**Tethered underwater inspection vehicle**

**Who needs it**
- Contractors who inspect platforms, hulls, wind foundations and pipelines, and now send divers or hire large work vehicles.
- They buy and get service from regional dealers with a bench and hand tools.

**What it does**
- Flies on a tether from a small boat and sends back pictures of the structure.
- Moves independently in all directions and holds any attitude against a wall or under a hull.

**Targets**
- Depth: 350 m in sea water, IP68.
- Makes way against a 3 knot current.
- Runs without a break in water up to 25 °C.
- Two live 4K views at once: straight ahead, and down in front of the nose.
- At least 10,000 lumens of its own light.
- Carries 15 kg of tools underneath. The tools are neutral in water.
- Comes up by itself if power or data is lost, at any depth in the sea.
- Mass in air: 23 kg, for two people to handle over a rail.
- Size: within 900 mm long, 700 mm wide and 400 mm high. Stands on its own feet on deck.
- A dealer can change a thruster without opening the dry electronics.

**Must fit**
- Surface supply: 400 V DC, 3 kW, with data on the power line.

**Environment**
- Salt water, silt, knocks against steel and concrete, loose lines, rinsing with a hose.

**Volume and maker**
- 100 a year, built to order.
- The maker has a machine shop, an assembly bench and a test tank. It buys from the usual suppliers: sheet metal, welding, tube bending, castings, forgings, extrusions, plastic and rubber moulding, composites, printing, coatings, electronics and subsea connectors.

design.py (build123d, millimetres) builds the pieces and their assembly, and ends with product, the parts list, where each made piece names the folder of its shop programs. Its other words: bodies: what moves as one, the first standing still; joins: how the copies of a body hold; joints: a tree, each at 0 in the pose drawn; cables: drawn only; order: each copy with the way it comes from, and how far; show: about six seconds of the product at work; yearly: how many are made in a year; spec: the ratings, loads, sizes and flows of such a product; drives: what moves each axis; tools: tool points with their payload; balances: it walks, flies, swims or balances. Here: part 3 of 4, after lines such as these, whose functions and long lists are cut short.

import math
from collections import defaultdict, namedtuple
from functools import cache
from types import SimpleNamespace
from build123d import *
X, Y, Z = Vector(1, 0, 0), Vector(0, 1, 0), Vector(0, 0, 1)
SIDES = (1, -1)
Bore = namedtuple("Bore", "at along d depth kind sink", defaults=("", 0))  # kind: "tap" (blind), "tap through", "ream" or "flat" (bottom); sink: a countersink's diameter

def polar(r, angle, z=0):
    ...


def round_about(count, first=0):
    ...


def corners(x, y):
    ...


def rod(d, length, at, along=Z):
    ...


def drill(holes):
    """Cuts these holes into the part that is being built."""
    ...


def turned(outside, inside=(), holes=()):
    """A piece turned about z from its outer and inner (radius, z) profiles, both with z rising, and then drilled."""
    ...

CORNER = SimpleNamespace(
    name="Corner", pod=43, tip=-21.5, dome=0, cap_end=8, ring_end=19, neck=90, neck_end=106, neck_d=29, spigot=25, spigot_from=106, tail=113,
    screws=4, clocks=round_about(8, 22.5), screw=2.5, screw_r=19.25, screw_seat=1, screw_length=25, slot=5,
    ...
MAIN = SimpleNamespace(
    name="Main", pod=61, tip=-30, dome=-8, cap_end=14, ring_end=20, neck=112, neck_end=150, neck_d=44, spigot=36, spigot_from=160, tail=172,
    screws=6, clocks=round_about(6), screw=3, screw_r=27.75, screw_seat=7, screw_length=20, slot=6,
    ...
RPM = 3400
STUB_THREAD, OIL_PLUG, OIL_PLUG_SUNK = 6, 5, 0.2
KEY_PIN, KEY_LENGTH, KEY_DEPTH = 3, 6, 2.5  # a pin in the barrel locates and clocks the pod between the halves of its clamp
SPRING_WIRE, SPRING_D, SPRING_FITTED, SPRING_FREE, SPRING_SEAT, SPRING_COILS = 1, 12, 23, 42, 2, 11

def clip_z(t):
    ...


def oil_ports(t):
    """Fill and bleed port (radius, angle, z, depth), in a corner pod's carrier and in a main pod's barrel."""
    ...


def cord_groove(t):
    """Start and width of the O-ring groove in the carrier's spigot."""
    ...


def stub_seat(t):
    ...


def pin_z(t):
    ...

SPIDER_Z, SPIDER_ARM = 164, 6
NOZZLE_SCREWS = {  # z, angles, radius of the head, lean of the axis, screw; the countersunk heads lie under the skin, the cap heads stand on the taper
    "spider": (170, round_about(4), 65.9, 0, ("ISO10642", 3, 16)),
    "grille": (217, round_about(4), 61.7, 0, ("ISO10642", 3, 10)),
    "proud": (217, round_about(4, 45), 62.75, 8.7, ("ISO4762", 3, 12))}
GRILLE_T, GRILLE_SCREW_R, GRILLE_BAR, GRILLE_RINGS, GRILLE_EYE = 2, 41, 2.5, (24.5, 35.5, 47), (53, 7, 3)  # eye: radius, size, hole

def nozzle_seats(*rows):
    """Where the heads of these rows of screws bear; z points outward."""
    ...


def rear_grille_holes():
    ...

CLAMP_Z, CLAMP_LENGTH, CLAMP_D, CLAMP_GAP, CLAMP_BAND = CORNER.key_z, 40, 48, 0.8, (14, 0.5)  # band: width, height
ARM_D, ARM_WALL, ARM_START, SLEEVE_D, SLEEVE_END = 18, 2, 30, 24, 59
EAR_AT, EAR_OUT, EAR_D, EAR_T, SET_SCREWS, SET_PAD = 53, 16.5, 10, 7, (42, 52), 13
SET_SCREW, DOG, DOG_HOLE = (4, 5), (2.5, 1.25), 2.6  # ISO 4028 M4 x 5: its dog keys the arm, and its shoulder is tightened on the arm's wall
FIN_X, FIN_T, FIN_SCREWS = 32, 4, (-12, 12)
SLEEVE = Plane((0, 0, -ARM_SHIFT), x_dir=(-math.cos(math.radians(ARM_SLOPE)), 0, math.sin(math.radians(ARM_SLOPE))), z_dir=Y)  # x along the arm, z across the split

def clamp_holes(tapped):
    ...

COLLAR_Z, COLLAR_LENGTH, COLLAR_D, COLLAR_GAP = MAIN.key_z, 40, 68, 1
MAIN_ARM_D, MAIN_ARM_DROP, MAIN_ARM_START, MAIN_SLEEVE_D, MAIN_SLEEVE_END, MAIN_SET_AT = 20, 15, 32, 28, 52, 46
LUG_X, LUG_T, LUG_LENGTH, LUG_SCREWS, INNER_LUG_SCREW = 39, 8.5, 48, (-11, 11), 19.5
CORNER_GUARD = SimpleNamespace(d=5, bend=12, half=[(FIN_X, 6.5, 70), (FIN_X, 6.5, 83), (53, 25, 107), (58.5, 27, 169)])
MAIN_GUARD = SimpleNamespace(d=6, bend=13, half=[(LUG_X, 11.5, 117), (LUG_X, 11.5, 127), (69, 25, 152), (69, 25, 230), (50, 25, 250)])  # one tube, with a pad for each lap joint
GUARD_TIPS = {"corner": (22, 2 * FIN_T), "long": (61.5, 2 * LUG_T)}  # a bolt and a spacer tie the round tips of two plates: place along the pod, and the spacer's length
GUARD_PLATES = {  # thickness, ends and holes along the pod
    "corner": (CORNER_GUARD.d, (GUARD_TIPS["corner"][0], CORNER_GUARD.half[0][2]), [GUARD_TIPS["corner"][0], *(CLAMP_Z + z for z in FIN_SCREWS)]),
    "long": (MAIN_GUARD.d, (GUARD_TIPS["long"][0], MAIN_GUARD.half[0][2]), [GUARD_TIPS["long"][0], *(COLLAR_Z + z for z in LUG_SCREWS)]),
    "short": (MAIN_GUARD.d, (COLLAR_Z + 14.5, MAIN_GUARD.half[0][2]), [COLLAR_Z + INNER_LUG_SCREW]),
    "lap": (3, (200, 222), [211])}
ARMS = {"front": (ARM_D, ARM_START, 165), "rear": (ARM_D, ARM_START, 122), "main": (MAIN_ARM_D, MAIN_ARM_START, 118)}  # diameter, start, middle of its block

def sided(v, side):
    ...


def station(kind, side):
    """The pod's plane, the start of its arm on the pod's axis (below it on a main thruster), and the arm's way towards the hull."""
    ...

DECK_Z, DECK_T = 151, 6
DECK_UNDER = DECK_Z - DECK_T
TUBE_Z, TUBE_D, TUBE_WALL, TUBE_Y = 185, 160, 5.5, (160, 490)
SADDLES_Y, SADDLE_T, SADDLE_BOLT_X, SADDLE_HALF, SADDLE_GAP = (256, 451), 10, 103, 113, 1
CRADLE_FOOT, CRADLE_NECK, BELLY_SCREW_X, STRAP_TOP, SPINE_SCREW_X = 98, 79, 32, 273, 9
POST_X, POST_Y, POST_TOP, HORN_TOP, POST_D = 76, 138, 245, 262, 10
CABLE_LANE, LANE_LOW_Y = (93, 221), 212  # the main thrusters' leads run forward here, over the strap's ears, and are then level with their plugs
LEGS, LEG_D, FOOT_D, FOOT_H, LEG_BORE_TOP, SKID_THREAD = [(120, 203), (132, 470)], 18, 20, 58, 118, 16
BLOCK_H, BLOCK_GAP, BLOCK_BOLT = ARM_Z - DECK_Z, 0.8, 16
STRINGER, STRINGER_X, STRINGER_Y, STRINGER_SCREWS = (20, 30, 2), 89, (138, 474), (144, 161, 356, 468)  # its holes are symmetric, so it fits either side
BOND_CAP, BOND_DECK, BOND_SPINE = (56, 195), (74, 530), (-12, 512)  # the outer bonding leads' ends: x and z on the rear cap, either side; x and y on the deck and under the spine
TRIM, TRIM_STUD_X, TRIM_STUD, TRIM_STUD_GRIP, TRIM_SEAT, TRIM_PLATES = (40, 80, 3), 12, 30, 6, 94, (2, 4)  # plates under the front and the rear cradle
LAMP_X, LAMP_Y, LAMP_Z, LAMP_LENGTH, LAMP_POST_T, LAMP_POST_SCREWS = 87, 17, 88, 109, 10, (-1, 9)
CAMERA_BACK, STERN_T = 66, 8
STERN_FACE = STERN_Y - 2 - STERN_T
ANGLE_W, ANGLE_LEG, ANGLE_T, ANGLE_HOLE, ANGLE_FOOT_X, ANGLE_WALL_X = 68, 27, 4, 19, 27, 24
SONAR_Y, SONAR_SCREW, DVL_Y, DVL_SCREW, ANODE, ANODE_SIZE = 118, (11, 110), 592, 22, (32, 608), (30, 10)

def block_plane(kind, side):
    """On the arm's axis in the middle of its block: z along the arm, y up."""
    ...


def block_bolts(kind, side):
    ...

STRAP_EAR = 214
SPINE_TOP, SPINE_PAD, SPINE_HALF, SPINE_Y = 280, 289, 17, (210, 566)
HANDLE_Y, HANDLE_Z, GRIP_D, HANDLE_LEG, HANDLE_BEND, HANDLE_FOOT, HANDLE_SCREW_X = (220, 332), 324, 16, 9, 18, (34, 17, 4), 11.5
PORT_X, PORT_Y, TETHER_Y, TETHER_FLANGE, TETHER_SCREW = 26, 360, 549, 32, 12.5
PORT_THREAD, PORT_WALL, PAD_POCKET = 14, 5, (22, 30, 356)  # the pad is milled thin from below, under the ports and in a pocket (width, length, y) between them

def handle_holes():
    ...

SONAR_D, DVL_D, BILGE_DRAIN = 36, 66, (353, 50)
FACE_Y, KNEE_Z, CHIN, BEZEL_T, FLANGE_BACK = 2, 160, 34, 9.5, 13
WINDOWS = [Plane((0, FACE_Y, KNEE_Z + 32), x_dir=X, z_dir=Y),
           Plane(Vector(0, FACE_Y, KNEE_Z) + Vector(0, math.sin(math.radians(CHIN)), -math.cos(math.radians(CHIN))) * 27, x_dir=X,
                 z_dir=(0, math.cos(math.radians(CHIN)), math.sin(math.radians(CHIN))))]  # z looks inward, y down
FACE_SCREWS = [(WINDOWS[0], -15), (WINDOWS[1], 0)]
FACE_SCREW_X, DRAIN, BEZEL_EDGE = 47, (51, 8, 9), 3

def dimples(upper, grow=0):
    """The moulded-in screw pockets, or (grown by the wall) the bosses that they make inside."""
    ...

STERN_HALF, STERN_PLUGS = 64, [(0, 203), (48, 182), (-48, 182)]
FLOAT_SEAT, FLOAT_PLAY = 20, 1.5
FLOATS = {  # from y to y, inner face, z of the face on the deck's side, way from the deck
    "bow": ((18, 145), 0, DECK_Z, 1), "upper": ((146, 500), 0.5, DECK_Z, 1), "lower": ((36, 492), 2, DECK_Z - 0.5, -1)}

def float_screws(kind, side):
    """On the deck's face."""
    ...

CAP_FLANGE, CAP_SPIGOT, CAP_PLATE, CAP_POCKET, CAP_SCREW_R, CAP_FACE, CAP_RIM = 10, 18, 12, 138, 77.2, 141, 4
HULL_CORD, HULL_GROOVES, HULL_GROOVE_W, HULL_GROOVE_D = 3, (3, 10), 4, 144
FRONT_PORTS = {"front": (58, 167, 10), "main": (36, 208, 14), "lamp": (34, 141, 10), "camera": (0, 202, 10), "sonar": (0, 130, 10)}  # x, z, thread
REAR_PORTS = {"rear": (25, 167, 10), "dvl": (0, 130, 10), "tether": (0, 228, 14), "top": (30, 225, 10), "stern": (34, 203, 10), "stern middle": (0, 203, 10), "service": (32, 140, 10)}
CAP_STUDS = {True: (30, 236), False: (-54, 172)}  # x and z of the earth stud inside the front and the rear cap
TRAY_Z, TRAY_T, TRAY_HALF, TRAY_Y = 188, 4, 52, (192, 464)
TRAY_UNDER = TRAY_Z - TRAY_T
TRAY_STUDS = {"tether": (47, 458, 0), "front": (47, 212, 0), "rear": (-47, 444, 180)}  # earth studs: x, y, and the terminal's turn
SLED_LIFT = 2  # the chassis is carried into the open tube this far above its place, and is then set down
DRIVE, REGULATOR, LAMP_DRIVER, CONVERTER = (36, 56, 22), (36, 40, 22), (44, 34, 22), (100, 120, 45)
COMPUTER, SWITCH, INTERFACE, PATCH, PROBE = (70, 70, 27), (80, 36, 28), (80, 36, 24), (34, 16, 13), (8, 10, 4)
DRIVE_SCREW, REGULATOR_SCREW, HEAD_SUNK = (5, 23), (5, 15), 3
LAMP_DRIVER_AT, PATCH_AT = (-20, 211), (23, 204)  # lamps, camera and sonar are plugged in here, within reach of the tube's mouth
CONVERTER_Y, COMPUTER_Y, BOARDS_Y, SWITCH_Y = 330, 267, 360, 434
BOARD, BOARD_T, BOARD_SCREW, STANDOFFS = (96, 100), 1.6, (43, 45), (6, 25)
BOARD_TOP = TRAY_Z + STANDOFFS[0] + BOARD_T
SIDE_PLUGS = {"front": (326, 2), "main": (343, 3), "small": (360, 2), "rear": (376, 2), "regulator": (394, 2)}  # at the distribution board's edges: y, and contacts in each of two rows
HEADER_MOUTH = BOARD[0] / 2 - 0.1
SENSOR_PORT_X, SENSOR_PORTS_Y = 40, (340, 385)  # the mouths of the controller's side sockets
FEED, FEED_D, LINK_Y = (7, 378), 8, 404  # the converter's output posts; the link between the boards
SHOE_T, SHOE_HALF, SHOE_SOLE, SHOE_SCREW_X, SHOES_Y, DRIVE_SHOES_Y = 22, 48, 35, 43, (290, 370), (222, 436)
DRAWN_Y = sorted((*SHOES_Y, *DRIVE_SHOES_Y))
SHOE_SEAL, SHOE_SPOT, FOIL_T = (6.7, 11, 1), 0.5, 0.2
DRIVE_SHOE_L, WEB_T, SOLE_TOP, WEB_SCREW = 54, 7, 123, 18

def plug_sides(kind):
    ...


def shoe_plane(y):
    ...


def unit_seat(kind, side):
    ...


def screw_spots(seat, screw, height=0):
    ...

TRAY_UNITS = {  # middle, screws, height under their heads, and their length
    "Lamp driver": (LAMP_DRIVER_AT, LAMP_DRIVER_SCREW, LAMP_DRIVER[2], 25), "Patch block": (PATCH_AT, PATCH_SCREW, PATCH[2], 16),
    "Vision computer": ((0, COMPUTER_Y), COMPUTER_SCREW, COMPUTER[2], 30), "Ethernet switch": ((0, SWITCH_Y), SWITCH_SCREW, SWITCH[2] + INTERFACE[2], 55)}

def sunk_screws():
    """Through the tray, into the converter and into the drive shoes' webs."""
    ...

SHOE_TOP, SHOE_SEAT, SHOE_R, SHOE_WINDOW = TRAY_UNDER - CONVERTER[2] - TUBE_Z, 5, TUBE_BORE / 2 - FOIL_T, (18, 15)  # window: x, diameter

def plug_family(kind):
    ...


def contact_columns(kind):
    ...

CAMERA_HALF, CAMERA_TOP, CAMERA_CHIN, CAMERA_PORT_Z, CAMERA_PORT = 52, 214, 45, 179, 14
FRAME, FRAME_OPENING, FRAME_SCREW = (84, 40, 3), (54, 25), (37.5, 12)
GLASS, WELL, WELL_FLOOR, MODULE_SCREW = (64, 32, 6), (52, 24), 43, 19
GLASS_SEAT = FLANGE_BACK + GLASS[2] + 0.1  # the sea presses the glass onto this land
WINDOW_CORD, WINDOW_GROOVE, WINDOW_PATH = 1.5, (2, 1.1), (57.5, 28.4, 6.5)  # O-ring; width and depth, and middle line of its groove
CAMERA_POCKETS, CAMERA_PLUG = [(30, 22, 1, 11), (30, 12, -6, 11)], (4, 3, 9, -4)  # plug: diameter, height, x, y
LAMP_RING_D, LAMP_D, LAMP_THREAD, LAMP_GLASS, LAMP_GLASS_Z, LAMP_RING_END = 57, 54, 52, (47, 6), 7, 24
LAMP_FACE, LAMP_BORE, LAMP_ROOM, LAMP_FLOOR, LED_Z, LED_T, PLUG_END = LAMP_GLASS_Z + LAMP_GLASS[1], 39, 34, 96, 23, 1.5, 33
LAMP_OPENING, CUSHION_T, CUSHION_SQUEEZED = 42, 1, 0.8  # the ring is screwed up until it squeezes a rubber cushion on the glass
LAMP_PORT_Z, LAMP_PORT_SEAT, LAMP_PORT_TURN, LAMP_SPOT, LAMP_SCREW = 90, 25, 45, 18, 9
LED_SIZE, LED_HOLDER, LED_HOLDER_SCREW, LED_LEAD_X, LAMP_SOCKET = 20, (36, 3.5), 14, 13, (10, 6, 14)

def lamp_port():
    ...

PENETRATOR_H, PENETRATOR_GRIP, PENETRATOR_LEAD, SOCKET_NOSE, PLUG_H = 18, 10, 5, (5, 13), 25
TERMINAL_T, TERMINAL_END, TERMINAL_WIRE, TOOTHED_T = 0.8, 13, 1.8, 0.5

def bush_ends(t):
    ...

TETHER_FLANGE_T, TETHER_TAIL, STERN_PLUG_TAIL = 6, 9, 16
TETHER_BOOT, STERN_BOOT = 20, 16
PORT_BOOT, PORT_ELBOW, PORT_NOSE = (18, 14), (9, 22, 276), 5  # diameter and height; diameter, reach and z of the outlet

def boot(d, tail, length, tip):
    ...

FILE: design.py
def make_tether_cap():
    return turned([(14, 18), (14, 22), (13.5, 22), (13.5, 23), (14.5, 23), (14.5, 35), (13.5, 36), (4.5, 36), (4.5, 42), (4, 42.5)], [(12, 18), (12, 29)])


def make_tool_port():
    """It is pushed up through the spine's pad, whose top is z = 0, with its outlet aft, and is not turned."""
    (d, height), (elbow, reach, z) = PORT_BOOT, PORT_ELBOW
    with BuildPart() as port:
        add(turned([(d / 2 - 2, -PORT_WALL - height), (d / 2, 2 - PORT_WALL - height), (d / 2, -PORT_WALL), (PORT_THREAD / 2, -PORT_WALL), (PORT_THREAD / 2, PORT_NOSE)], [(4.5, 1), (4.5, PORT_NOSE)]))
        add(rod(elbow, reach, (0, 0, z - SPINE_PAD), Y))
    return port.part


def make_port_nut():
    return turned([(9.5, 0), (9.5, 7), (9, 7.5)], [(PORT_THREAD / 2, 0), (PORT_THREAD / 2, 7.5)])


def make_stern_plug(large):
    neck = [(9, 6), (9, 40), (18, 42), (18, 80), (17, 81)] if large else [(6, 6), (6, 36), (10, 54), (10, 62), (14, 62), (14, 92), (13, 93)]
    return turned([*boot(10, STERN_PLUG_TAIL, STERN_BOOT, 7), (6, -STERN_PLUG_TAIL), (6, 0), (11, 0), (11, 6), *neck])


SONAR_FOOT, SONAR_TOP, SONAR_LEAD_Z, DVL_H, DVL_BOOT = 76, 110, 104, 37, 40


def sonar_holes():
    return [Bore((s * SONAR_SCREW[0], SONAR_SCREW[1] - SONAR_Y, DECK_UNDER), -Z, 4, 10) for s in SIDES]


def make_sonar():
    with BuildPart() as sonar:
        add(turned([(SONAR_D / 2 - 5, SONAR_FOOT), (SONAR_D / 2, SONAR_FOOT + 5, 5), (SONAR_D / 2, SONAR_TOP)]))
        add([rod(8, DECK_UNDER - SONAR_TOP, h.at, -Z) for h in sonar_holes()])
        drill(sonar_holes())
    return sonar.part


def dvl_holes():
    return [Bore((s * DVL_SCREW, 0, 0), -Z, 4, 10) for s in SIDES]


def make_dvl():
    with BuildPart() as dvl:
        add(turned([(DVL_D / 2 - 3, -DVL_H), (DVL_D / 2, 3 - DVL_H), (DVL_D / 2, 0)]))
        with Locations((0, 0, -DVL_H)):
            with PolarLocations(16, 4, 45):
                Cylinder(10, 2, mode=Mode.SUBTRACT)
        add(rod(10, DVL_BOOT - 25, (25, 0, REAR_PORTS["dvl"][1] - DECK_UNDER), X))  # its lead's moulded strain relief
        drill(dvl_holes())
    return dvl.part


# ---------------------------------------------------------------- layout, in the order of assembly
# Every screw without a lock nut, the stubs and the lamp rings go in with medium thread locker.
PLACES, JOINS, BODIES, JOINTS, DRIVES, CABLES = defaultdict(list), [], {"frame": []}, [], [], []
SCREW_KINDS = {"ISO4762": "Cap screw", "ISO7380": "Button screw", "ISO10642": "Countersunk screw"}
SCREWS = {}
HAND = {1: "right", -1: "left"}


def place(piece, at=Plane.XY):
    PLACES[piece].append(at.location if isinstance(at, Plane) else at)
    return f"{piece}-{len(PLACES[piece])}"


def put(copies, way=None, travel=60, **more):
    step = {"put": [copies] if isinstance(copies, str) else list(copies), **more}
    return step if way is None else {**step, "from": [round(v, 5) for v in way], "travel": round(travel, 1)}


def group(name, steps, way, travel, **more):
    return [{"group": name, "steps": steps}, put("@" + name, way, travel, **more)]


def screw(standard, d, length, at, way):
    """A screw whose head bears at `at` and points along `way`."""
    piece = f"{SCREW_KINDS[standard]} M{d}x{length}"
    SCREWS[piece] = (standard, d, length)
    return place(piece, Plane(at, z_dir=way))


def screws(standard, d, length, spots, way):
    return put([screw(standard, d, length, at, way) for at in spots], way, length + 8)


def toothed_screws(d, length, spots, way):
    """Screws on toothed washers and masked seats, for joints that carry current or earth."""
    return [put([place(f"Toothed washer M{d}", Plane(at, z_dir=way)) for at in spots], way, 12), screws("ISO4762", d, length, [Vector(at) + way * TOOTHED_T for at in spots], way)]


def dog_screws(spots, way):
    """Their shoulders bear at these spots of an arm."""
    return put([place("Set screw M4x5", Plane(at + way * (SET_SCREW[1] - DOG[1]), z_dir=way)) for at in spots], way, 14)


def nuts(d, spots, way):
    return put([place(f"Lock nut M{d}", Plane(at, z_dir=way)) for at in spots], way, 16)


def join(a, b, how):
    JOINS.append([a, b, how])


def bearing(t, at):
    return [place(f"{t.name} bearing {ring} ring", at) for ring in ("outer", "inner")]


def bush_plane(t, base):
    return Plane(base.location * Plane((0, 0, t.bush_z), z_dir=polar(1, t.bush_turn)).location)

def motor_plane(kind, side):
    """The left main pod is turned by one screw pitch, so that its cable bush faces the sleeve too."""
    return Plane(station(kind, side)[0].location * Rot(0, 0, 60 if (kind, side) == ("main", -1) else 0))


CAP_TURNS = {"front": (157.5, 202.5), "rear": (-22.5, 157.5), "main": (180, 60)}  # right, left: where the stubs point


def pod(t, title, base, hand, cap_turn):
    """A motor pod. It is closed dry, pumped down through one port and filled through the other, until a wire in the sea port shows the piston
    at its place; then both ports are plugged. 
    Gives its steps, barrel and shaft, and notes the copies that turn with the shaft in BODIES."""
    n, a = t.name, base.z_dir
    cap, bush_at = Plane(base.location * Rot(0, 0, cap_turn)), bush_plane(t, base)
    barrel, stator, shaft, rotor = (place(f"{n} {piece}", base) for piece in ("barrel", "stator", "shaft", "rotor"))
    carrier, bush = place(f"{n} carrier", cap), place(f"{n} cable bush", bush_at)
    rear = [bearing(t, base.offset(t.rear_seat + k * t.bearing_w)) for k in (0, 1)]
    front = bearing(t, base.offset(t.front_seat))
    clip, seal = place(f"{n} snap ring", base.offset(clip_z(t))), place(f"{n} shaft seal", base.offset(t.tail - t.seal_w - 0.6))
    start, width = cord_groove(t)
    cord = place(f"{n} O-ring", base.offset(start + width / 2))
    stub_at = cap.location * stub_seat(t).location
    for pair in ((stator, barrel), (rotor, shaft), (bush, barrel), (front[0], carrier)):
        join(*pair, "glue")
    for piece in (rear[0][0], rear[1][0], seal):
        join(piece, barrel, "press")
    for _, inner in (*rear, front):
        join(inner, shaft, "press")
    join(clip, barrel, "snap")
    ports = [Plane((cap if t is CORNER else base).location * Plane(h.at, z_dir=-h.along).location) for h in oil_ports(t)]
    steps = [put(barrel), put(stator, -a, 110), put(bush, bush_at.z_dir, 15),
             *group(f"{title} rotor", [put(shaft), put(rotor, a, 220)], -a, 230),
             put(rear[0], a, 100), put(rear[1], a, 100), put(clip, a, 100), put(seal, a, 100),
             *group(f"{title} carrier", [put(carrier), put(cord, a, 30), put(front, a, 20)], -a, 40),
             put(place(f"{n} diaphragm", base), -a, 20), put(place("Compensator spring", base.offset(t.well_floor - SPRING_SEAT)), -a, 20), put(place(f"{n} nose cap", cap), -a, 50),
             screws("ISO4762", t.screw, t.screw_length, [cap.from_local_coords(polar(t.screw_r, k, t.screw_seat)) for k in round_about(t.screws)], -a),
             *(put(place("Oil plug", at.offset(-OIL_PLUG_SUNK)), at.z_dir, 12) for at in ports), put(place(f"{n} stub", stub_at), Plane(stub_at).z_dir, 20)]
    BODIES[f"{title} propeller"] = [shaft, rotor, front[1], rear[0][1], rear[1][1]]
    JOINTS.append({"name": title, "type": "hinge", "on": "frame", "moves": f"{title} propeller", "at": list(base.offset(t.rear_seat).origin), "axis": list(a * hand)})
    DRIVES.append({"joint": title, "by": [stator, rotor], "rated": t.rated, "peak": t.peak, "speed": RPM * 6})
    return steps, barrel, shaft


def tail_screws(t, base):
    return screws("ISO4762", t.tail_screw, t.tail_length, [base.from_local_coords(polar(t.tail_r, k, t.hub_end)) for k in round_about(3)], base.z_dir)


def propeller(t, title, base, hand, shaft):
    a = base.z_dir
    pin = place(f"{t.name} drive pin", Plane(base.from_local_coords((-t.pin_length / 2, 0, pin_z(t))), z_dir=base.x_dir))
    turning = [place(f"{t.name} propeller {HAND[hand]}", base), place(f"{t.name} cone", base), place(f"Lock nut M{t.nut}", base.offset(t.cone_end))]
    join(pin, shaft, "press")
    BODIES[f"{title} propeller"] += [pin, *turning]
    return [put(pin, path=[list(base.x_dir * (t.pin_length / 2 + t.shaft / 2 + 2)), list(a * 70)]), *(put(c, a, 70) for c in turning)]


def key_pin(t, base, barrel):
    pin = place("Key pin", Plane(base.from_local_coords((t.pod / 2 - KEY_DEPTH, 0, t.key_z)), z_dir=base.x_dir))
    join(pin, barrel, "press")
    return put(pin, base.x_dir, 10)


def arm_plane(kind, side):
    """A key hole looks down, and the holes for the set screws lie square to the clamp's split."""
    base, hub, inward = station(kind, side)
    across = base.y_dir * math.copysign(1, -base.y_dir.Z)
    return Plane(hub, x_dir=-Z if kind == "main" else across.cross(inward), z_dir=inward)


def guard_plate(kind, base, x, y):
    """A plate that lies on the lug's face at y."""
    way = math.copysign(1, y)
    return place(f"{kind.capitalize()} guard plate", Plane(base.from_local_coords((x, y, 0)), x_dir=base.x_dir * -way, z_dir=base.y_dir * way))


def guard_bolts(base, kind, spots, length):
    """Screws from the upper side through the lugs and the plates on them, and through the spacer between the plates' tips, with lock nuts."""
    way, (tip, gap), x = 1 if base.y_dir.dot(Z - Y) > 0 else -1, GUARD_TIPS[kind], spots[0][0]
    spots, half = [(x, tip), *spots], gap / 2 + GUARD_PLATES[kind][0]
    return [put(place(f"Spacer 6x{gap:g}", Plane(base.from_local_coords((x, -gap / 2, tip)), z_dir=base.y_dir)), base.x_dir, 20),
            screws("ISO7380", 3, length, [base.from_local_coords((x, way * half, z)) for x, z in spots], base.y_dir * way),
            nuts(3, [base.from_local_coords((x, -way * half, z)) for x, z in spots], base.y_dir * -way)]


def corner_thruster(kind, side):
    t, title, (base, _, inward) = CORNER, f"{kind} {HAND[side]}", station(kind, side)
    hand = side if kind == "front" else -side
    steps, barrel, shaft = pod(t, title, base, hand, CAP_TURNS[kind][side < 0])
    steps += [put(place("Corner duct", base), base.z_dir, 90), tail_screws(t, base), *propeller(t, title, base, hand, shaft)]
    clamp = Plane(base.offset(CLAMP_Z).origin, x_dir=base.x_dir, z_dir=base.z_dir * (1 if kind == "front" else -1))
    plain, tapped, arm = place("Clamp half", clamp), place("Tapped clamp half", clamp), place(f"{kind.capitalize()} arm", arm_plane(kind, side))
    steps += [key_pin(t, base, barrel), put(tapped, -clamp.y_dir, 40), put(arm, inward, 50), put(plain, clamp.y_dir, 40),
              screws("ISO4762", 3, 14, [clamp.from_local_coords(h.at) for h in clamp_holes(False)[:2]], clamp.y_dir),
              *(dog_screws([clamp.from_local_coords(SLEEVE.from_local_coords((u, 0, s * ARM_D / 2))) for u in SET_SCREWS], clamp.y_dir * s) for s in SIDES)]
    for half in (plain, tapped):
        join(half, barrel, "clamp")
        join(half, arm, "clamp")
    guard, plates = place("Corner guard", base), [guard_plate("corner", base, FIN_X, s * FIN_T) for s in SIDES]
    x, _, z = CORNER_GUARD.half[-1]
    bumper = place("Bumper", Plane(base.from_local_coords((x, 0, z)), x_dir=base.x_dir, z_dir=base.y_dir))
    for plate in plates:
        join(plate, guard, "weld")
    join(bumper, guard, "snap")
    steps += group(f"{title} guard", [put(guard), put(plates, -base.z_dir, 20), put(bumper, base.x_dir, 20)], base.x_dir, 40)
    return steps + guard_bolts(base, "corner", [(FIN_X, CLAMP_Z + z) for z in FIN_SCREWS], 22), arm


def main_thruster(side):
    t, title, (base, _, inward) = MAIN, f"main {HAND[side]}", station("main", side)
    a, motor = base.z_dir, motor_plane("main", side)
    steps, barrel, shaft = pod(t, title, motor, side, CAP_TURNS["main"][side < 0])
    seat = Plane(base.offset(COLLAR_Z).origin, x_dir=base.x_dir, z_dir=a * side)
    collar, cap, arm = place("Main collar", seat), place("Collar cap", seat.location * Rot(180, 0, 0)), place("Main arm", arm_plane("main", side))
    join(collar, barrel, "clamp")
    join(cap, barrel, "clamp")
    join(arm, collar, "glue")  # retaining compound; the set screws key it
    sleeve = [put(collar), put(arm, inward, 50),
              *(dog_screws([seat.from_local_coords((-MAIN_SET_AT, MAIN_ARM_DROP, s * MAIN_ARM_D / 2))], seat.z_dir * s) for s in SIDES)]
    steps += [key_pin(t, base, barrel), *group(f"{title} collar", sleeve, -Z, 60), put(cap, Z, 60),
              screws("ISO7380", 3, 16, [base.from_local_coords((-LUG_X, 0, COLLAR_Z - INNER_LUG_SCREW)) + Z * LUG_T], Z)]
    upright = Plane(base.location * Rot(0, 0, 90 - 90 * side))
    front = upright.offset(SPIDER_Z - GRILLE_T)
    steps += group(f"{title} spider", [put(place("Spider", upright)), put(place("Front grille", front), -a, 20),
                                       screws("ISO7380", 3, 8, [front.from_local_coords(polar(GRILLE_SCREW_R, k)) for k in round_about(4)], -a)], a, 90)
    steps += [tail_screws(t, motor), put(place("Nozzle", upright), a, 100)]
    radial = {row: [screws(*kind, [at.origin], at.z_dir) for at in (Plane(upright.location * seat.location) for seat in nozzle_seats(row))] for row, (*_, kind) in NOZZLE_SCREWS.items()}
    grille = place("Rear grille", upright)
    seats = [Plane(upright.location * Plane(h.at, z_dir=h.along).location).offset(0.7) for h in rear_grille_holes()]
    inserts = [place("Threaded insert", seat) for seat in seats]
    for insert in inserts:
        join(insert, grille, "press")
    steps += [*radial["spider"], *propeller(t, title, motor, side, shaft),
              *group(f"{title} rear grille", [put(grille), *(put(insert, -seat.z_dir, 12) for insert, seat in zip(inserts, seats))], a, 40), *radial["grille"], *radial["proud"]]
    for s in SIDES:
        guard = place("Main guard", base.location * Rot(0, 0, 90 - 90 * s))
        plates = [guard_plate(kind, base, x, s * LUG_T) for kind, x in (("long", LUG_X), ("short", -LUG_X))]
        x, y, _ = MAIN_GUARD.half[2]
        pad = guard_plate("lap", base, x, s * (y + MAIN_GUARD.d / 2))
        for plate in (*plates, pad):
            join(plate, guard, "weld")
        steps += group(f"{title} guard {'lower' if s == side else 'upper'}", [put(guard), put(plates, -a, 20), put(pad, base.y_dir * s, 20)], base.y_dir * s, 90)
    spots = [*((LUG_X, COLLAR_Z + z) for z in LUG_SCREWS), (-LUG_X, COLLAR_Z + INNER_LUG_SCREW)]
    return steps + guard_bolts(base, "long", spots, 35), arm


def arm_mount(kind, side):
    """Lays a thruster's arm in its block, on the key pin, and bolts the cap down."""
    seat, d = block_plane(kind, side), ARMS[kind][0]
    lower = place("Pedestal" if kind == "main" else "Arm block", seat)
    upper = place("Main arm block" if kind == "main" else "Arm block", seat.location * Rot(0, 0, 180))
    pin = place("Key pin", Plane(seat.origin - Z * (d / 2 + 4.4)))
    steps, arm = main_thruster(side) if kind == "main" else corner_thruster(kind, side)
    join(pin, lower, "press")
    join(arm, lower, "clamp")
    join(arm, upper, "clamp")
    bolts = block_bolts(kind, side)
    below = [(p.X, p.Y, DECK_UNDER) for p in bolts]
    steps = [put(pin, Z, 20), *group(f"{kind} {HAND[side]} thruster", steps, Z, 160), put(upper, Z, 40),
             screws("ISO4762", 5, 25 if kind == "main" else 45, [p + Z * BLOCK_H for p in bolts], Z)]
    return [put(lower, Z, 40), screws("ISO4762", 5, 16, below, -Z), *steps] if kind == "main" else [put(lower, Z, 40), *steps, nuts(5, below, -Z)]


def port(ports, name, side=1):
    """Where a socket sits on its cap."""
    x, z, _ = ports[name]
    return Vector(side * x, TUBE_Y[0] - CAP_FLANGE if ports is FRONT_PORTS else TUBE_Y[1] + CAP_FLANGE, z)


def port_seats(front):
    """Name, side, thread and plane of each port of a cap."""
    ports = FRONT_PORTS if front else REAR_PORTS
    return [(name, s, d, Plane(port(ports, name, s), z_dir=-Y if front else Y)) for name, (x, _, d) in ports.items() for s in (SIDES if x else (1,))]


def cap_stud(front):
    """The seat of the earth terminal inside a cap; its barrel points to the tube's axis."""
    (x, z), way = CAP_STUDS[front], Y if front else -Y
    return Plane(Vector(x, TUBE_Y[not front], z) + way * (CAP_PLATE - CAP_FLANGE), x_dir=Vector(x, 0, z - TUBE_Z).cross(way), z_dir=way)


def tray_stud(name):
    x, y, turn = TRAY_STUDS[name]
    return Plane(Pos(x, y, TRAY_Z) * Rot(0, 0, turn))


def end_cap(front):
    """It is held off the tube while its pigtails and its earth lead are put on, and is then pushed home."""
    way, name = (Y, "Front cap") if front else (-Y, "Rear cap")
    seat = Plane((0, TUBE_Y[not front], TUBE_Z), x_dir=X, z_dir=way)
    steps = [put(place(name, seat)), *(put(place("Hull O-ring", seat.offset(z + HULL_GROOVE_W / 2)), way, 30) for z in HULL_GROOVES)]
    fittings = [place({1: "Vent plug", -1: "Depth gauge"}[s] if socket == "service" else f"Hull socket M{d}", at) for socket, s, d, at in port_seats(front)]
    return [*group(name.lower(), [*steps, put(fittings, -way, 20), *terminal(cap_stud(front))], -way, 40),
            *toothed_screws(3, 10, [seat.from_local_coords(polar(CAP_SCREW_R, k, -CAP_RIM)) for k in round_about(4, 45)], -way)]


def lead_plugs(front, *names):
    """Each is brought before its socket and pushed home. Most come from above; three on the centre line go round the spine or the sonar."""
    out, aside, up, steps = -Y if front else Y, X * 45, Z * 170, []
    ways = {"dvl": [-up], "sonar": [aside, -up], "stern middle": [aside, up], "tether": [aside, up]}
    for name in names:
        plugs = [place(f"Lead plug M{d}", at) for socket, _, d, at in port_seats(front) if socket == name]
        steps.append(put(plugs, path=[list(move) for move in (out * 10, *ways.get(name, [up]))]))
    return steps


def terminal(seat):
    return [put(place("Earth terminal", seat), seat.z_dir, 12), *toothed_screws(4, 6, [seat.offset(TERMINAL_T).origin], seat.z_dir)]


def probe_seat(y):
    """On the end of a drive shoe that faces the cap, at the tube's lowest line."""
    out = Y * math.copysign(1, y - CONVERTER_Y)
    return Plane(Vector(0, y, TUBE_Z - SHOE_R + 0.5 + PROBE[1] / 2) + out * DRIVE_SHOE_L / 2, x_dir=X, z_dir=out)


def drive_shoe(y, kinds):
    shoe, probe = place("Drive shoe", shoe_plane(y)), place("Leak probe", probe_seat(y))
    join(probe, shoe, "glue")
    steps = [put(shoe), put(probe, probe_seat(y).z_dir, 10)]
    for kind in kinds:
        piece, size, pattern = ("Shunt regulator", REGULATOR, REGULATOR_SCREW) if kind == "regulator" else ("Thruster drive", DRIVE, DRIVE_SCREW)
        for seat in (unit_seat(kind, s) for s in plug_sides(kind)):
            steps += [put(place(piece, seat), seat.z_dir, 70), screws("ISO4762", 3, 25, screw_spots(seat, pattern, size[2] - HEAD_SUNK), seat.z_dir)]
    return shoe, group(f"{kinds[0]} drives", steps, -Z, 80)


def header_seat(kind, side):
    return Plane((side * HEADER_MOUTH, SIDE_PLUGS[kind][0], BOARD_TOP), x_dir=X * side, z_dir=Z)


def header_name(kind):
    return {"main": "Main drive plug", "small": "Small plug"}.get(kind, "Drive plug")


def distribution_board():
    board = place("Distribution board", Pos(0, BOARDS_Y, BOARD_TOP - BOARD_T))
    headers = [place(header_name(kind), header_seat(kind, s)) for kind in SIDE_PLUGS for s in plug_sides(kind)]
    for header in headers:
        join(header, board, "solder")
    return [*group("distribution board", [put(board), put(headers, Z, 20)], Z, 30), *toothed_screws(4, 8, [(s * FEED[0], FEED[1], BOARD_TOP) for s in SIDES], Z)]


def chassis():
    shoes, (into_converter, into_webs) = [place("Heat shoe", shoe_plane(y)) for y in SHOES_Y], sunk_screws()
    steps = [put(place("Tray")), put(place("Converter", Pos(0, CONVERTER_Y, TRAY_UNDER)), -Z, 60), screws("ISO10642", 3, 10, into_converter, Z), put(shoes, -Z, 30),
             screws("ISO4762", 4, 12, [(s * SHOE_SCREW_X, y, TUBE_Z + SHOE_TOP - SHOE_SEAT) for y in SHOES_Y for s in SIDES], -Z)]
    for y, kinds in zip(DRIVE_SHOES_Y, (("main", "front"), ("rear", "regulator"))):
        shoe, loaded = drive_shoe(y, kinds)
        shoes, steps = [*shoes, shoe], steps + loaded
    foils = [place("Heat foil", shoe_plane(y)) for y in (*SHOES_Y, *DRIVE_SHOES_Y)]
    for pair in zip(foils, shoes):
        join(*pair, "glue")
    steps += [screws("ISO10642", 3, 10, into_webs, Z), put(foils, -Z, 20), *(step for name in TRAY_STUDS for step in terminal(tray_stud(name)))]
    for piece, (at, pattern, height, length) in TRAY_UNITS.items():
        seat = Plane((*at, TRAY_Z))
        steps.append(put(place(piece, seat), Z, 40))
        if piece == "Ethernet switch":
            steps.append(put(place("Tether interface", seat.offset(SWITCH[2])), Z, 40))
        steps.append(screws("ISO4762", 3, length, screw_spots(seat, pattern, height), Z))
    spots, top = [(x, BOARDS_Y + y) for x, y in corners(*BOARD_SCREW)], BOARD_TOP + STANDOFFS[1]
    lower, upper = ([place(f"Standoff M3x{height}", Pos(*p, z)) for p in spots] for height, z in zip(STANDOFFS, (TRAY_Z, BOARD_TOP)))
    return [*steps, put(lower, Z, 20), *distribution_board(), put(upper, Z, 20), put(place("Controller board", Pos(0, BOARDS_Y, top)), Z, 30),
            screws("ISO4762", 3, 6, [(*p, top + BOARD_T) for p in spots], Z)]


def pressure_hull():
    """The wired chassis is carried into the open tube with its foils clear of the wall, set down, and drawn tight by its four screws; the caps follow.
    The hull is vacuum-tested on the bench, and everything outside is plugged on later. For service it is unplugged and lifted out of its cradles."""
    spots = [Vector(0, y, TUBE_Z - TUBE_D / 2 + SHOE_SPOT - SHOE_SEAL[2]) for y in DRAWN_Y]
    return [put(place("Pressure tube", Plane((0, TUBE_Y[0], TUBE_Z), x_dir=X, z_dir=Y))),
            {"group": "chassis", "steps": chassis()}, put("@chassis", path=[[0, 0, SLED_LIFT], [0, TUBE_Y[1] - TUBE_Y[0], 0]]),
            put([place("Bonded seal M6", Pos(p)) for p in spots], -Z, 12), screws("ISO4762", 6, 16, spots, -Z), *end_cap(False), *end_cap(True)]


def camera_head():
    """The penetrator is screwed in first, with its two leads free. Each is drawn out of its window and plugged on its camera, and its slack is laid back in the pocket."""
    steps = [put(place("Camera housing")), put(place(f"Penetrator M{CAMERA_PORT}", Plane((0, CAMERA_BACK, CAMERA_PORT_Z), x_dir=X, z_dir=Y)), Y, 20)]
    for window in WINDOWS:
        out = -window.z_dir
        steps += [put(place("Camera", window.offset(WELL_FLOOR)), out, 50),
                  screws("ISO4762", 3, 6, [window.from_local_coords((s * MODULE_SCREW, 0, WELL_FLOOR - 2)) for s in SIDES], out),
                  put(place("Window O-ring", window.offset(GLASS_SEAT + WINDOW_GROOVE[1] - WINDOW_CORD / 2)), out, 20), put(place("Camera glass", window.offset(FLANGE_BACK)), out, 20),
                  put(place("Window frame", window.offset(FLANGE_BACK - FRAME[2])), out, 20),
                  screws("ISO10642", 3, 8, [window.from_local_coords((x, y, FLANGE_BACK - FRAME[2])) for x, y in corners(*FRAME_SCREW)], out)]
    return [*steps, *angle_on(CAMERA_BACK, 1, 10)]


def angle_on(y, way, length):
    """An angle on the wall at y, with its foot pointing along way."""
    return [put(place("Angle", Pos(0, y, DECK_Z) * Rot(0, 0, 90 - 90 * way)), Y * way, 40),
            screws("ISO4762", 4, length, [(s * ANGLE_WALL_X, y + way * ANGLE_T, DECK_Z + ANGLE_HOLE) for s in SIDES], Y * way)]


def angle_down(y, way):
    return screws("ISO4762", 4, 10, [(s * ANGLE_FOOT_X, y + way * ANGLE_HOLE, DECK_Z + ANGLE_T) for s in SIDES], Z)


def stern():
    face = STERN_FACE + STERN_T
    return [put(place("Stern plate", Plane((0, face, 0), x_dir=X, z_dir=-Y))),
            put([place("Small stern plug" if x else "Large stern plug", Plane((x, face, z), z_dir=Y)) for x, z in STERN_PLUGS], Y, 40),
            put([place("Thin nut M12", Plane((x, STERN_FACE, z), z_dir=-Y)) for x, z in STERN_PLUGS], -Y, 30), *angle_on(STERN_FACE, -1, 12)]


def lamp_plane(side):
    return Plane((side * LAMP_X, LAMP_Y, LAMP_Z), x_dir=sided(-X * math.cos(math.radians(LAMP_PORT_TURN)) + Z * math.sin(math.radians(LAMP_PORT_TURN)), side), z_dir=Y)


def lamp(side):
    """The penetrator is screwed in first, with its lead free. The lead reaches out of the mouth, and is plugged on the wired LED unit before that is bonded in."""
    seat, back = lamp_plane(side), LAMP_Y + LAMP_LENGTH + LAMP_POST_T
    body, plug, socket, face = place("Lamp body", seat), place("Heat plug", seat), place("Lamp socket", seat.offset(PLUG_END)), seat.offset(LED_Z + LED_T)
    sleeves = [place("Lead sleeve", face.location * Pos(s * LED_LEAD_X, 0, 0)) for s in SIDES]
    for piece in (body, socket, *sleeves):
        join(plug, piece, "glue")
    unit = [put(plug), put(sleeves, -Y, 20), put(socket, Y, 20), put(place("LED", seat.offset(LED_Z)), -Y, 20), put(place("LED holder", face), -Y, 20),
            screws("ISO10642", 3, 10, [face.from_local_coords((0, s * LED_HOLDER_SCREW, -LED_HOLDER[1])) for s in SIDES], -Y)]
    steps = [put(body), put(place("Penetrator M10", Plane(seat.from_local_coords(lamp_port().at), z_dir=seat.x_dir)), seat.x_dir, 20), *group(f"{HAND[side]} LED unit", unit, -Y, 50),
             put(place("Reflector", seat), -Y, 30), put(place("Lamp O-ring", seat.offset(LAMP_FACE + 0.5)), -Y, 20),
             put(place("Lamp glass", seat.offset(LAMP_GLASS_Z)), -Y, 20), put(place("Lamp cushion", seat.offset(LAMP_GLASS_Z - CUSHION_T)), -Y, 20),
             put(place("Lamp ring", seat), -Y, 40),
             put(place("Lamp post", Plane((side * LAMP_X, back - LAMP_POST_T / 2, LAMP_Z), x_dir=X * side, z_dir=-Y * side)), Y, 20),
             screws("ISO4762", 4, 16, [(side * LAMP_X, back, LAMP_Z + s * LAMP_SCREW) for s in SIDES], Y)]
    return [*group(f"{HAND[side]} lamp", steps, -Z, 90),
            screws("ISO4762", 4, 16, [(side * (LAMP_X + dx), back - LAMP_POST_T / 2, DECK_Z) for dx in LAMP_POST_SCREWS], Z)]


def floats(kind):
    way, hands = Z * FLOATS[kind][3], {1: ""} if kind == "bow" else {s: " " + HAND[s] for s in SIDES}
    spots = [at + way * FLOAT_SEAT for s in hands for at in float_screws(kind, s)]
    return [*(put(place(f"{kind.capitalize()} float{hand}"), way, 160) for hand in hands.values()),
            put([place("Washer M4", Plane(p, z_dir=way)) for p in spots], way, 120), screws("ISO4762", 4, 25, [p + way * 0.8 for p in spots], way)]


def trim_plates():
    steps = []
    for y, count in zip(SADDLES_Y, TRIM_PLATES):
        levels, studs = [TRIM_SEAT - TRIM[2] * (k + 1) for k in range(count)], [(s * TRIM_STUD_X, y) for s in SIDES]
        steps += [put([place("Trim stud", Pos(*p, TRIM_SEAT + TRIM_STUD_GRIP)) for p in studs], -Z, 20),
                  *(put(place("Trim plate", Pos(0, y, z)), -Z, 40) for z in levels), nuts(4, [(*p, levels[-1]) for p in studs], -Z)]
    return steps


def bond_seat(side):
    """On the rear cap: the right-hand lead runs down to the deck, the left-hand one up to the spine."""
    return Plane((side * BOND_CAP[0], TUBE_Y[1] + CAP_FLANGE, BOND_CAP[1]), x_dir=-X * side, z_dir=Y)


SPINE_STUD = Plane((*BOND_SPINE, STRAP_TOP), x_dir=Y, z_dir=-Z)


def spine():
    """It gets its tool ports and its bonding lead on the bench."""
    spots = [Pos(s * PORT_X, PORT_Y, SPINE_PAD) for s in SIDES]
    return [put(place("Spine")), put([place("Tool port", at) for at in spots], -Z, 30), put([place("Tool port nut", at) for at in spots], Z, 20), *terminal(SPINE_STUD)]


def vehicle():
    saddles = [Plane((0, y, TUBE_Z), x_dir=X, z_dir=-Y) for y in SADDLES_Y]
    bolts, flange = [(s * SADDLE_BOLT_X, y) for y in SADDLES_Y for s in SIDES], DECK_UNDER - STRINGER[2]
    cradles, straps = [place("Cradle", p) for p in saddles], [place("Strap", p) for p in saddles]
    for half in (*cradles, *straps):
        join(half, "Pressure tube-1", "clamp")
    steps = [put(place("Deck", Pos(0, 0, DECK_UNDER))),
             put([place("Stringer", Plane((s * STRINGER_X, sum(STRINGER_Y) / 2, DECK_UNDER), x_dir=X * s, z_dir=Y * s)) for s in SIDES], -Z, 20),
             screws("ISO4762", 5, 8, [(s * SADDLE_BOLT_X, y, flange) for y in STRINGER_SCREWS for s in SIDES], -Z),
             put([place("Leg", Pos(s * x, y, 0)) for x, y in LEGS for s in SIDES], -Z, 20), screws("ISO4762", 6, 20, [(s * x, y, DECK_Z) for x, y in LEGS for s in SIDES], Z),
             put(place("Avoidance sonar", Pos(0, SONAR_Y, 0)), -Z, 20), screws("ISO4762", 4, 14, [(s * SONAR_SCREW[0], SONAR_SCREW[1], DECK_Z) for s in SIDES], Z),
             put(place("Doppler log", Pos(0, DVL_Y, DECK_UNDER)), -Z, 20), screws("ISO4762", 4, 14, [(s * DVL_SCREW, DVL_Y, DECK_Z) for s in SIDES], Z),
             put([place("Anode", Pos(s * ANODE[0], ANODE[1], DECK_Z)) for s in SIDES], Z, 20), screws("ISO4762", 4, 16, [(s * ANODE[0], ANODE[1], DECK_Z + ANODE_SIZE[1]) for s in SIDES], Z),
             put(cradles, Z, 70), *toothed_screws(5, 16, [(*p, flange) for p in bolts], -Z), *group("pressure hull", pressure_hull(), Z, 120), put(straps, Z, 100),
             screws("ISO4762", 5, 40, [(*p, STRAP_EAR) for p in bolts], Z), *terminal(bond_seat(1)), *terminal(bond_seat(-1)), *terminal(Plane((*BOND_DECK, DECK_Z))),
             *group("camera head", camera_head(), -Y, 60), angle_down(CAMERA_BACK, 1), *group("stern", stern(), Y, 60), angle_down(STERN_FACE, -1),
             *group("spine", spine(), Z, 40), *toothed_screws(4, 14, [(s * SPINE_SCREW_X, y, SPINE_TOP) for y in SADDLES_Y for s in SIDES], Z),
             put(place("Tether socket", Pos(0, TETHER_Y, SPINE_TOP)), Z, 40),
             *toothed_screws(3, 12, [(x, TETHER_Y + y, SPINE_TOP + TETHER_FLANGE_T) for x, y in corners(TETHER_SCREW, TETHER_SCREW)], Z),
             put(place("Tether cap", Pos(0, TETHER_Y, SPINE_TOP)), Z, 30), put([place("Shell post", Pos(s * POST_X, POST_Y, DECK_Z)) for s in SIDES], Z, 20),
             screws("ISO10642", 4, 16, [(s * POST_X, POST_Y, DECK_UNDER) for s in SIDES], -Z)]
    for kind in ARMS:
        for side in SIDES:
            steps += arm_mount(kind, side)
    steps += [*lead_plugs(False, "dvl", "stern middle", "tether", "rear", "stern", "top"), *lead_plugs(True, "sonar"),
              *floats("lower"), put(place("Lower shell"), -Z, 200), screws("ISO7380", 4, 10, [hole.at for _, hole in dimples(False)], -Z),
              *lamp(1), *lamp(-1), *lead_plugs(True, "lamp", "front", "camera", "main"),
              *floats("bow"), *floats("upper"), put(place("Upper shell"), Z, 170), screws("ISO7380", 4, 10, [hole.at for _, hole in dimples(True)], Z),
              put(place("Handle"), Z, 30), *toothed_screws(4, 12, [Vector(h.at) + Z * HANDLE_FOOT[2] for h in handle_holes()], Z),
              put(place("Nose cowl"), -Y, 120), put(place("Bezel"), -Y, 40)]
    return [*steps, *(screws("ISO4762", 3, 16, [w.from_local_coords((s * FACE_SCREW_X, v, 5)) for s in SIDES], -w.z_dir) for w, v in FACE_SCREWS), *trim_plates()]


ORDER = vehicle()


# ---------------------------------------------------------------- wiring
BEND, U_TURN_Y, POWER, SIGNAL = 3.1, 99, "red rubber", "grey rubber"  # BEND: cable radii, in diameters
BLACK_CORE, EARTH, ETHERNET = "black rubber", "green rubber", "blue rubber"
PHASES = (POWER, "yellow rubber", "blue rubber", SIGNAL)  # and the Hall sensors' lead
CORE, MAIN_CORE, EARTH_CORE = 2.2, 2.7, 2.5  # over their insulation: ETFE 1.5 and 2.5 mm2, earth 1.5 mm2
SENSOR_Z, SENSOR_LANE = BOARD_TOP + STANDOFFS[1] + BOARD_T + 2.4, 53
LANE_X, LANE_PITCH = (65, 67.5), 3.5  # beside the tray, for a plug's lower and upper row
LANE_Z = {"front": 181, "main": 174, "rear": 168, "regulator": 181}

# Service loops: where each pigtail passes between its cap and its unit (x, y, z), so that it can be plugged in with the cap held off the tube
LOOPS = {
    "front": [(43, 179, 143), (3, 155, 148)], "main": [(47, 192, 176), (50, 181, 135)], "lamp right": [(31, 165, 156), (30, 178, 254)],
    "lamp left": [(38, 185, 125), (18, 177, 131)], "camera": [(-18, 200, 240), (-7, 173, 171)], "sonar": [(29, 178, 135), (1, 191, 201)],
    "front earth": [(25, 182, 206), (14, 229, 263)], "rear": [(-17, 460, 188), (41, 481, 198)], "top": [(49, 463, 237), (50, 488, 179)],
    "stern": [(47, 471, 206), (11, 471, 249)], "stern middle": [(-34, 467, 184), (24, 492, 181)], "dvl": [(19, 464, 105), (-2, 478, 192)],
    "tether": [(39, 458, 250), (45, 471, 181)], "gauge": [(42, 472, 164), (50, 467, 214)], "rear earth": [(-39, 481, 198), (-83, 491, 233)],
    "upper camera": [(1.5, 54, 192), (11, 54, 205), (15, 53, 185)], "lower camera": [(9, 46.5, 184), (-2.5, 47, 203.5), (-0.5, 51.5, 172)]}


def cable(d, *path, side=1, finish=BLACK_CORE, aside=Vector(), spread=0):
    """A cable along straight runs, with its corners rounded. A core of a bundle starts `aside` of the path; `spread` is the bundle's radius."""
    path, aside = [sided(p, side) for p in path], sided(aside, side)
    ways = [(b - a).normalized() for a, b in zip(path, path[1:])]
    points = [(path[0] + aside, ways[0])]
    for corner, before, after in zip(path[1:], ways, ways[1:]):
        angle, r = math.radians(before.get_angle(after)), BEND * d + spread
        if angle > 0.01:
            start, inward, steps = corner - before * r * math.tan(angle / 2), (after - before * after.dot(before)).normalized(), math.ceil(angle / 0.55)
            hinge = Axis((0, 0, 0), before.cross(after))
            for a in (angle * k / steps for k in range(steps + 1)):
                points.append((start + before * r * math.sin(a) + inward * r * (1 - math.cos(a)) + aside.rotate(hinge, math.degrees(a)), before * math.cos(a) + inward * math.sin(a)))
            aside = aside.rotate(hinge, math.degrees(angle))
    points.append((path[-1] + aside, ways[-1]))
    points = [p for p, before in zip(points, [None, *points]) if before is None or (p[0] - before[0]).dot(p[1]) > 0.5]
    CABLES.append({"d": d, "finish": finish, "through": [["frame", [round(v, 2) for v in p], [round(v, 4) for v in way]] for p, way in points]})


def jog(d, start, end):
    """The two corners of a sideways step in a run along y, from start to end."""
    start, end = Vector(start), Vector(end)
    across, way = math.hypot(end.X - start.X, end.Z - start.Z), math.copysign(1, end.Y - start.Y)
    run = BEND * d * math.tan(math.acos(max(1 - across / (2 * BEND * d), 0)) / 2)
    return [start + Y * way * run, end - Y * way * run]


def inside(ports, name):
    """The inner end of a hull socket."""
    return port(ports, name) + Y * PENETRATOR_GRIP * (1 if ports is FRONT_PORTS else -1)


def plug(ports, name):
    """Where a lead leaves its plug."""
    return port(ports, name) + Y * PLUG_H * (-1 if ports is FRONT_PORTS else 1)


def loop(name, d, start, way, end, back, spread=0):
    """The path of a service loop. It leaves start along way and end along back, and turns as soon as it may."""
    def corner(at, along, via):
        near, far, r = 0, 50, BEND * d + spread
        while far - near > 0.001:
            middle = (near + far) / 2
            near, far = (middle, far) if middle < r * math.tan(math.radians(along.get_angle(via - at - along * middle)) / 2) else (near, middle)
        return at + along * (far + 0.6)

    via = [Vector(p) for p in LOOPS[name]]
    return [start, corner(start, way, via[0]), *via, corner(end, back, via[-1]), end]


def pigtail(d, name, socket, side=1, finish=SIGNAL, spread=0, **more):
    """From a hull socket to a unit's."""
    ports, way = (FRONT_PORTS, Y) if name in FRONT_PORTS else (REAR_PORTS, -Y)
    key = name if name in LOOPS else f"{name} {HAND[side]}"
    cable(d, *loop(key, d, inside(ports, name), way, Vector(socket), -way, spread), side=side, finish=finish, spread=spread, **more)


def unit_end(kind, way):
    """The middle of the socket at the front (-1) or rear (1) end of a drive or the regulator."""
    _, length, height = REGULATOR if kind == "regulator" else DRIVE
    return unit_seat(kind, 1).from_local_coords((0, way * (length / 2 - 1), height / 2))


def wire_end(terminal_seat):
    """Where a terminal's wire leaves its barrel, and its way."""
    return terminal_seat.from_local_coords((0, -TERMINAL_END, TERMINAL_WIRE)), -terminal_seat.y_dir


def motor_leads(kind, side):
    """From the winding to the bush's pins, from there through the arm to the hull, and inside to the drive."""
    t, (_, hub, inward) = MAIN if kind == "main" else CORNER, station(kind, 1)
    bush, end = bush_plane(t, motor_plane(kind, 1)), plug(REAR_PORTS if kind == "rear" else FRONT_PORTS, kind)
    (inner, outer), (reach, lean) = bush_ends(t), t.core_turn
    winding = t.stack[1] + t.end_turns if t is MAIN else t.stack[0] - t.end_turns
    along = motor_plane(kind, 1).z_dir
    for k, finish in enumerate(PHASES):
        pin = bush.offset(inner).origin + along.cross(bush.z_dir) * (k - 1.5) * (t.core + 0.3)
        tail = pin - bush.z_dir * reach
        cable(t.core, pin, tail, tail + along * (winding - t.bush_z) - bush.z_dir * lean, side=side, finish=finish)
    (lane, over), ear = CABLE_LANE if kind == "main" else (end.X, end.Z), SADDLES_Y[0]
    turn = hub + inward * ((lane - hub.X) / inward.X)
    run = [turn, (lane, ear + 6, over), *jog(t.cable, (lane, ear - 8, over), (lane, LANE_LOW_Y, end.Z)), (lane, U_TURN_Y, end.Z), (end.X, U_TURN_Y, end.Z)] if kind == "main" else [(turn.X, turn.Y, end.Z)]
    cable(t.cable, bush.offset(outer).origin, bush.offset(outer + 0.95 * t.cable).origin, hub + inward * 80, *run, end, side=side)
    socket = unit_end(kind, 1 if kind == "rear" else -1)
    if kind == "main":
        half = MAIN_CORE / 2 + 0.1
        for (x, z), finish in zip(corners(half, half), PHASES):
            pigtail(MAIN_CORE, kind, socket, side, finish, half * math.sqrt(2), aside=Vector(x, 0, z))
    else:
        pigtail(4, kind, socket, side, POWER)


def plug_core(kind, column, row):
    """Where a core leaves a plug of the distribution board."""
    family = plug_family(kind)
    return Vector(HEADER_MOUTH + family.plug, SIDE_PLUGS[kind][0] + column, BOARD_TOP + family.rows[row])


def supply_loom(kind, side):
    """Single cores: straight out of the plug, down past the tray's edge, along the converter, and in to their unit."""
    way = 1 if kind in ("rear", "regulator") else -1
    socket, columns = unit_end(kind, -way), contact_columns(kind)[::-way]
    colours = {"main": ((BLACK_CORE, SIGNAL, BLACK_CORE), (POWER, SIGNAL, POWER))}.get(kind, ((SIGNAL, SIGNAL), (POWER, BLACK_CORE)))
    middle = Vector(LANE_X[1], socket.Y, LANE_Z[kind] - LANE_PITCH * (len(columns) - 1) / 2)
    for row, x in enumerate(LANE_X):
        for k, column in enumerate(columns):
            start, z, run = plug_core(kind, column, row), LANE_Z[kind] - LANE_PITCH * k, 10 + 2.5 * (1 - row)
            end = socket + Z * (z - middle.Z) + (socket - middle).normalized() * (1.5 - 3 * row)
            cable(CORE, start, (x, start.Y, start.Z), (x, start.Y, z), (x, end.Y - way * run, z), end - Y * way * run, end, side=side, finish=colours[row][k])


def wire_lamp(side):
    seat, (width, _, height) = lamp_plane(1), LAMP_SOCKET
    end, port_end = plug(FRONT_PORTS, "lamp"), (LAMP_PORT_SEAT - PENETRATOR_GRIP, 0, LAMP_PORT_Z)
    cable(PENETRATOR_LEAD, seat.from_local_coords(port_end), (end.X, LAMP_Y + LAMP_PORT_Z, end.Z), end, side=side)
    for s, finish in zip(SIDES, (POWER, BLACK_CORE)):
        way = [(s * LED_LEAD_X, 0, LED_Z + LED_T), (s * LED_LEAD_X, 0, PLUG_END + 6), (s * width / 2, 0, PLUG_END + 6)]
        cable(1.5, *map(seat.from_local_coords, way), side=side, finish=finish)
    turn = [(15 * x, 15 * y, PLUG_END + height + 8 + 2.5 * k) for k, (x, y) in enumerate(((0, 0), (1, 0), (1, 1), (-1, 1), (-1, -1), (0, -1), (0, 0)))]  # a turn of slack, 110 long
    way = [(0, 0, PLUG_END + height), *turn, (0, 0, LAMP_PORT_Z), port_end]
    cable(2.2, *map(seat.from_local_coords, way), side=side, finish=POWER)


def wire_cameras():
    end = plug(FRONT_PORTS, "camera")
    start = Vector(0, CAMERA_BACK - PENETRATOR_GRIP, CAMERA_PORT_Z)
    cable(PENETRATOR_LEAD, start, *jog(PENETRATOR_LEAD, (0, CAMERA_BACK + PENETRATOR_H, CAMERA_PORT_Z), end - Y * 5), end)
    for window, name, s in zip(WINDOWS, ("upper camera", "lower camera"), SIDES):  # a micro-coaxial lead to each, for power and data
        (d, height, x, y) = CAMERA_PLUG
        cable(1.2, *loop(name, 1.2, start + Z * s, -Y, window.from_local_coords((x - d / 2, y, WELL_FLOOR + height - 1)), -X), finish=SIGNAL)


def wire_outside():
    boots = STERN_FACE + STERN_T - STERN_PLUG_TAIL - STERN_BOOT
    for s in SIDES:
        wire_lamp(s)
        end, (_, reach, z) = plug(REAR_PORTS, "top"), PORT_ELBOW
        cable(4, (PORT_X, PORT_Y + reach, z), (PORT_X, 470, z), (end.X, 500, z), (end.X, 539, z), (end.X, 539, end.Z), end, side=s)
        (x, z), end = STERN_PLUGS[1], plug(REAR_PORTS, "stern")
        cable(5, (x, boots, z), *jog(5, (x, boots - 2, z), (end.X, 585, end.Z)), end, side=s)
    cable(5, (0, boots, STERN_PLUGS[0][1]), plug(REAR_PORTS, "stern middle"))
    end = plug(REAR_PORTS, "tether")
    cable(7, (0, TETHER_Y, SPINE_TOP - TETHER_TAIL - TETHER_BOOT), (0, TETHER_Y, end.Z), end, finish="yellow rubber")
    end = plug(REAR_PORTS, "dvl")
    cable(5, (DVL_BOOT, DVL_Y, end.Z), (57, DVL_Y, end.Z), (57, 548, end.Z), (0, 548, end.Z), end)
    wire_cameras()
    end = plug(FRONT_PORTS, "sonar")
    cable(4, (0, SONAR_Y - SONAR_D / 2, SONAR_LEAD_Z), (0, 87, SONAR_LEAD_Z), (0, 87, end.Z), end)
    (start, _), top = wire_end(bond_seat(1)), DECK_Z + TERMINAL_WIRE
    cable(EARTH_CORE, start, (start.X, start.Y, 172), (BOND_DECK[0], start.Y + 3, top), (BOND_DECK[0], BOND_DECK[1] - TERMINAL_END, top), finish=EARTH)  # hull to deck
    (start, _), (end, _) = wire_end(bond_seat(-1)), wire_end(SPINE_STUD)
    cable(EARTH_CORE, start, (start.X, start.Y, 222), (-44, end.Y, 250), (-36, end.Y, end.Z), end, finish=EARTH)  # hull to spine


def wire_units():
    """Between the units on the chassis."""
    unit_z, modem_z = TRAY_Z + 20, TRAY_Z + SWITCH[2] + INTERFACE[2] / 2
    flank, front_y, computer_back = SWITCH[0] / 2 - 1, SENSOR_PORTS_Y[0], COMPUTER_Y + COMPUTER[1] / 2 - 1
    lamp_x, lamp_y = LAMP_DRIVER_AT[0] - LAMP_DRIVER[0] / 2 + 1, LAMP_DRIVER_AT[1]
    for side, column, ends in ((1, -1.5, [(290, unit_z), (COMPUTER[0] / 2 - 1, 290, unit_z)]), (1, 1.5, [(425, unit_z), (flank, 425, unit_z)]),  # 48 V to computer and switch
                               (-1, -1.5, [(lamp_y, 203), (-lamp_x, lamp_y, 203)])):  # 48 V and dimming to the lamp driver
        start, (y, z), end = plug_core("small", column, 1), *ends
        over = [(63, start.Y, start.Z), (63, start.Y, 215), (63, y - math.copysign(20, column), 215)]
        cable(CORE, start, *over, (63, y, z), end, side=side, finish=POWER)
    cable(3, (-24, computer_back, unit_z), (-24, SWITCH_Y - SWITCH[1] / 2 + 1, unit_z), finish=ETHERNET)  # computer to switch, between the boards
    cable(3, (0, 285, TRAY_Z + COMPUTER[2]), (0, 285, SENSOR_Z + 0.5), (0, BOARDS_Y - BOARD[1] / 2, SENSOR_Z + 0.5), finish=SIGNAL)  # computer to controller
    cable(3, (0, LINK_Y, BOARD_TOP), (0, LINK_Y, BOARD_TOP + STANDOFFS[1]), finish=SIGNAL)
    cable(3, (flank, 438, modem_z), (flank + 10, 438, modem_z), (flank + 10, 438, unit_z), (flank, 438, unit_z), finish=ETHERNET)  # modem to switch
    cable(4.5, (flank, 426, modem_z), (55, 426, modem_z), (57, 426, 170), (20, 426, 160), (20, CONVERTER_Y + CONVERTER[1] / 2, 160), side=-1, finish="orange rubber")  # 400 V
    (end, _), (x, y, z) = wire_end(tray_stud("tether")), (PATCH_AT[0], PATCH_AT[1] + PATCH[1] / 2 - 1, TRAY_Z + PATCH[2] / 2)
    cable(EARTH_CORE, (flank, 431, modem_z), (end.X, 431, modem_z), (end.X, 431, end.Z), end, finish=EARTH)
    cable(3, (x - 5, y, z), (x - 5, COMPUTER_Y - COMPUTER[1] / 2 + 1, z), finish=SIGNAL)  # cameras
    cable(2.5, (x + 5, y, z), (x + 5, y + 9, z), (x + 5, y + 9, SENSOR_Z), (SENSOR_LANE, 300, SENSOR_Z), (SENSOR_LANE, front_y, SENSOR_Z), (SENSOR_PORT_X, front_y, SENSOR_Z), finish=SIGNAL)  # sonar
    for y, port_y, side in zip(DRIVE_SHOES_Y, SENSOR_PORTS_Y, (-1, 1)):  # the leak probes
        start = probe_seat(y).offset(PROBE[2] / 2).origin + Z * PROBE[1] / 2
        way = [start, start + Z * 32, (SENSOR_LANE + 3, start.Y, 152), (SENSOR_LANE + 3, start.Y, SENSOR_Z - 2), (SENSOR_LANE + 3, port_y, SENSOR_Z), (SENSOR_PORT_X, port_y, SENSOR_Z)]
        cable(1.5, *way, side=side, finish=SIGNAL)
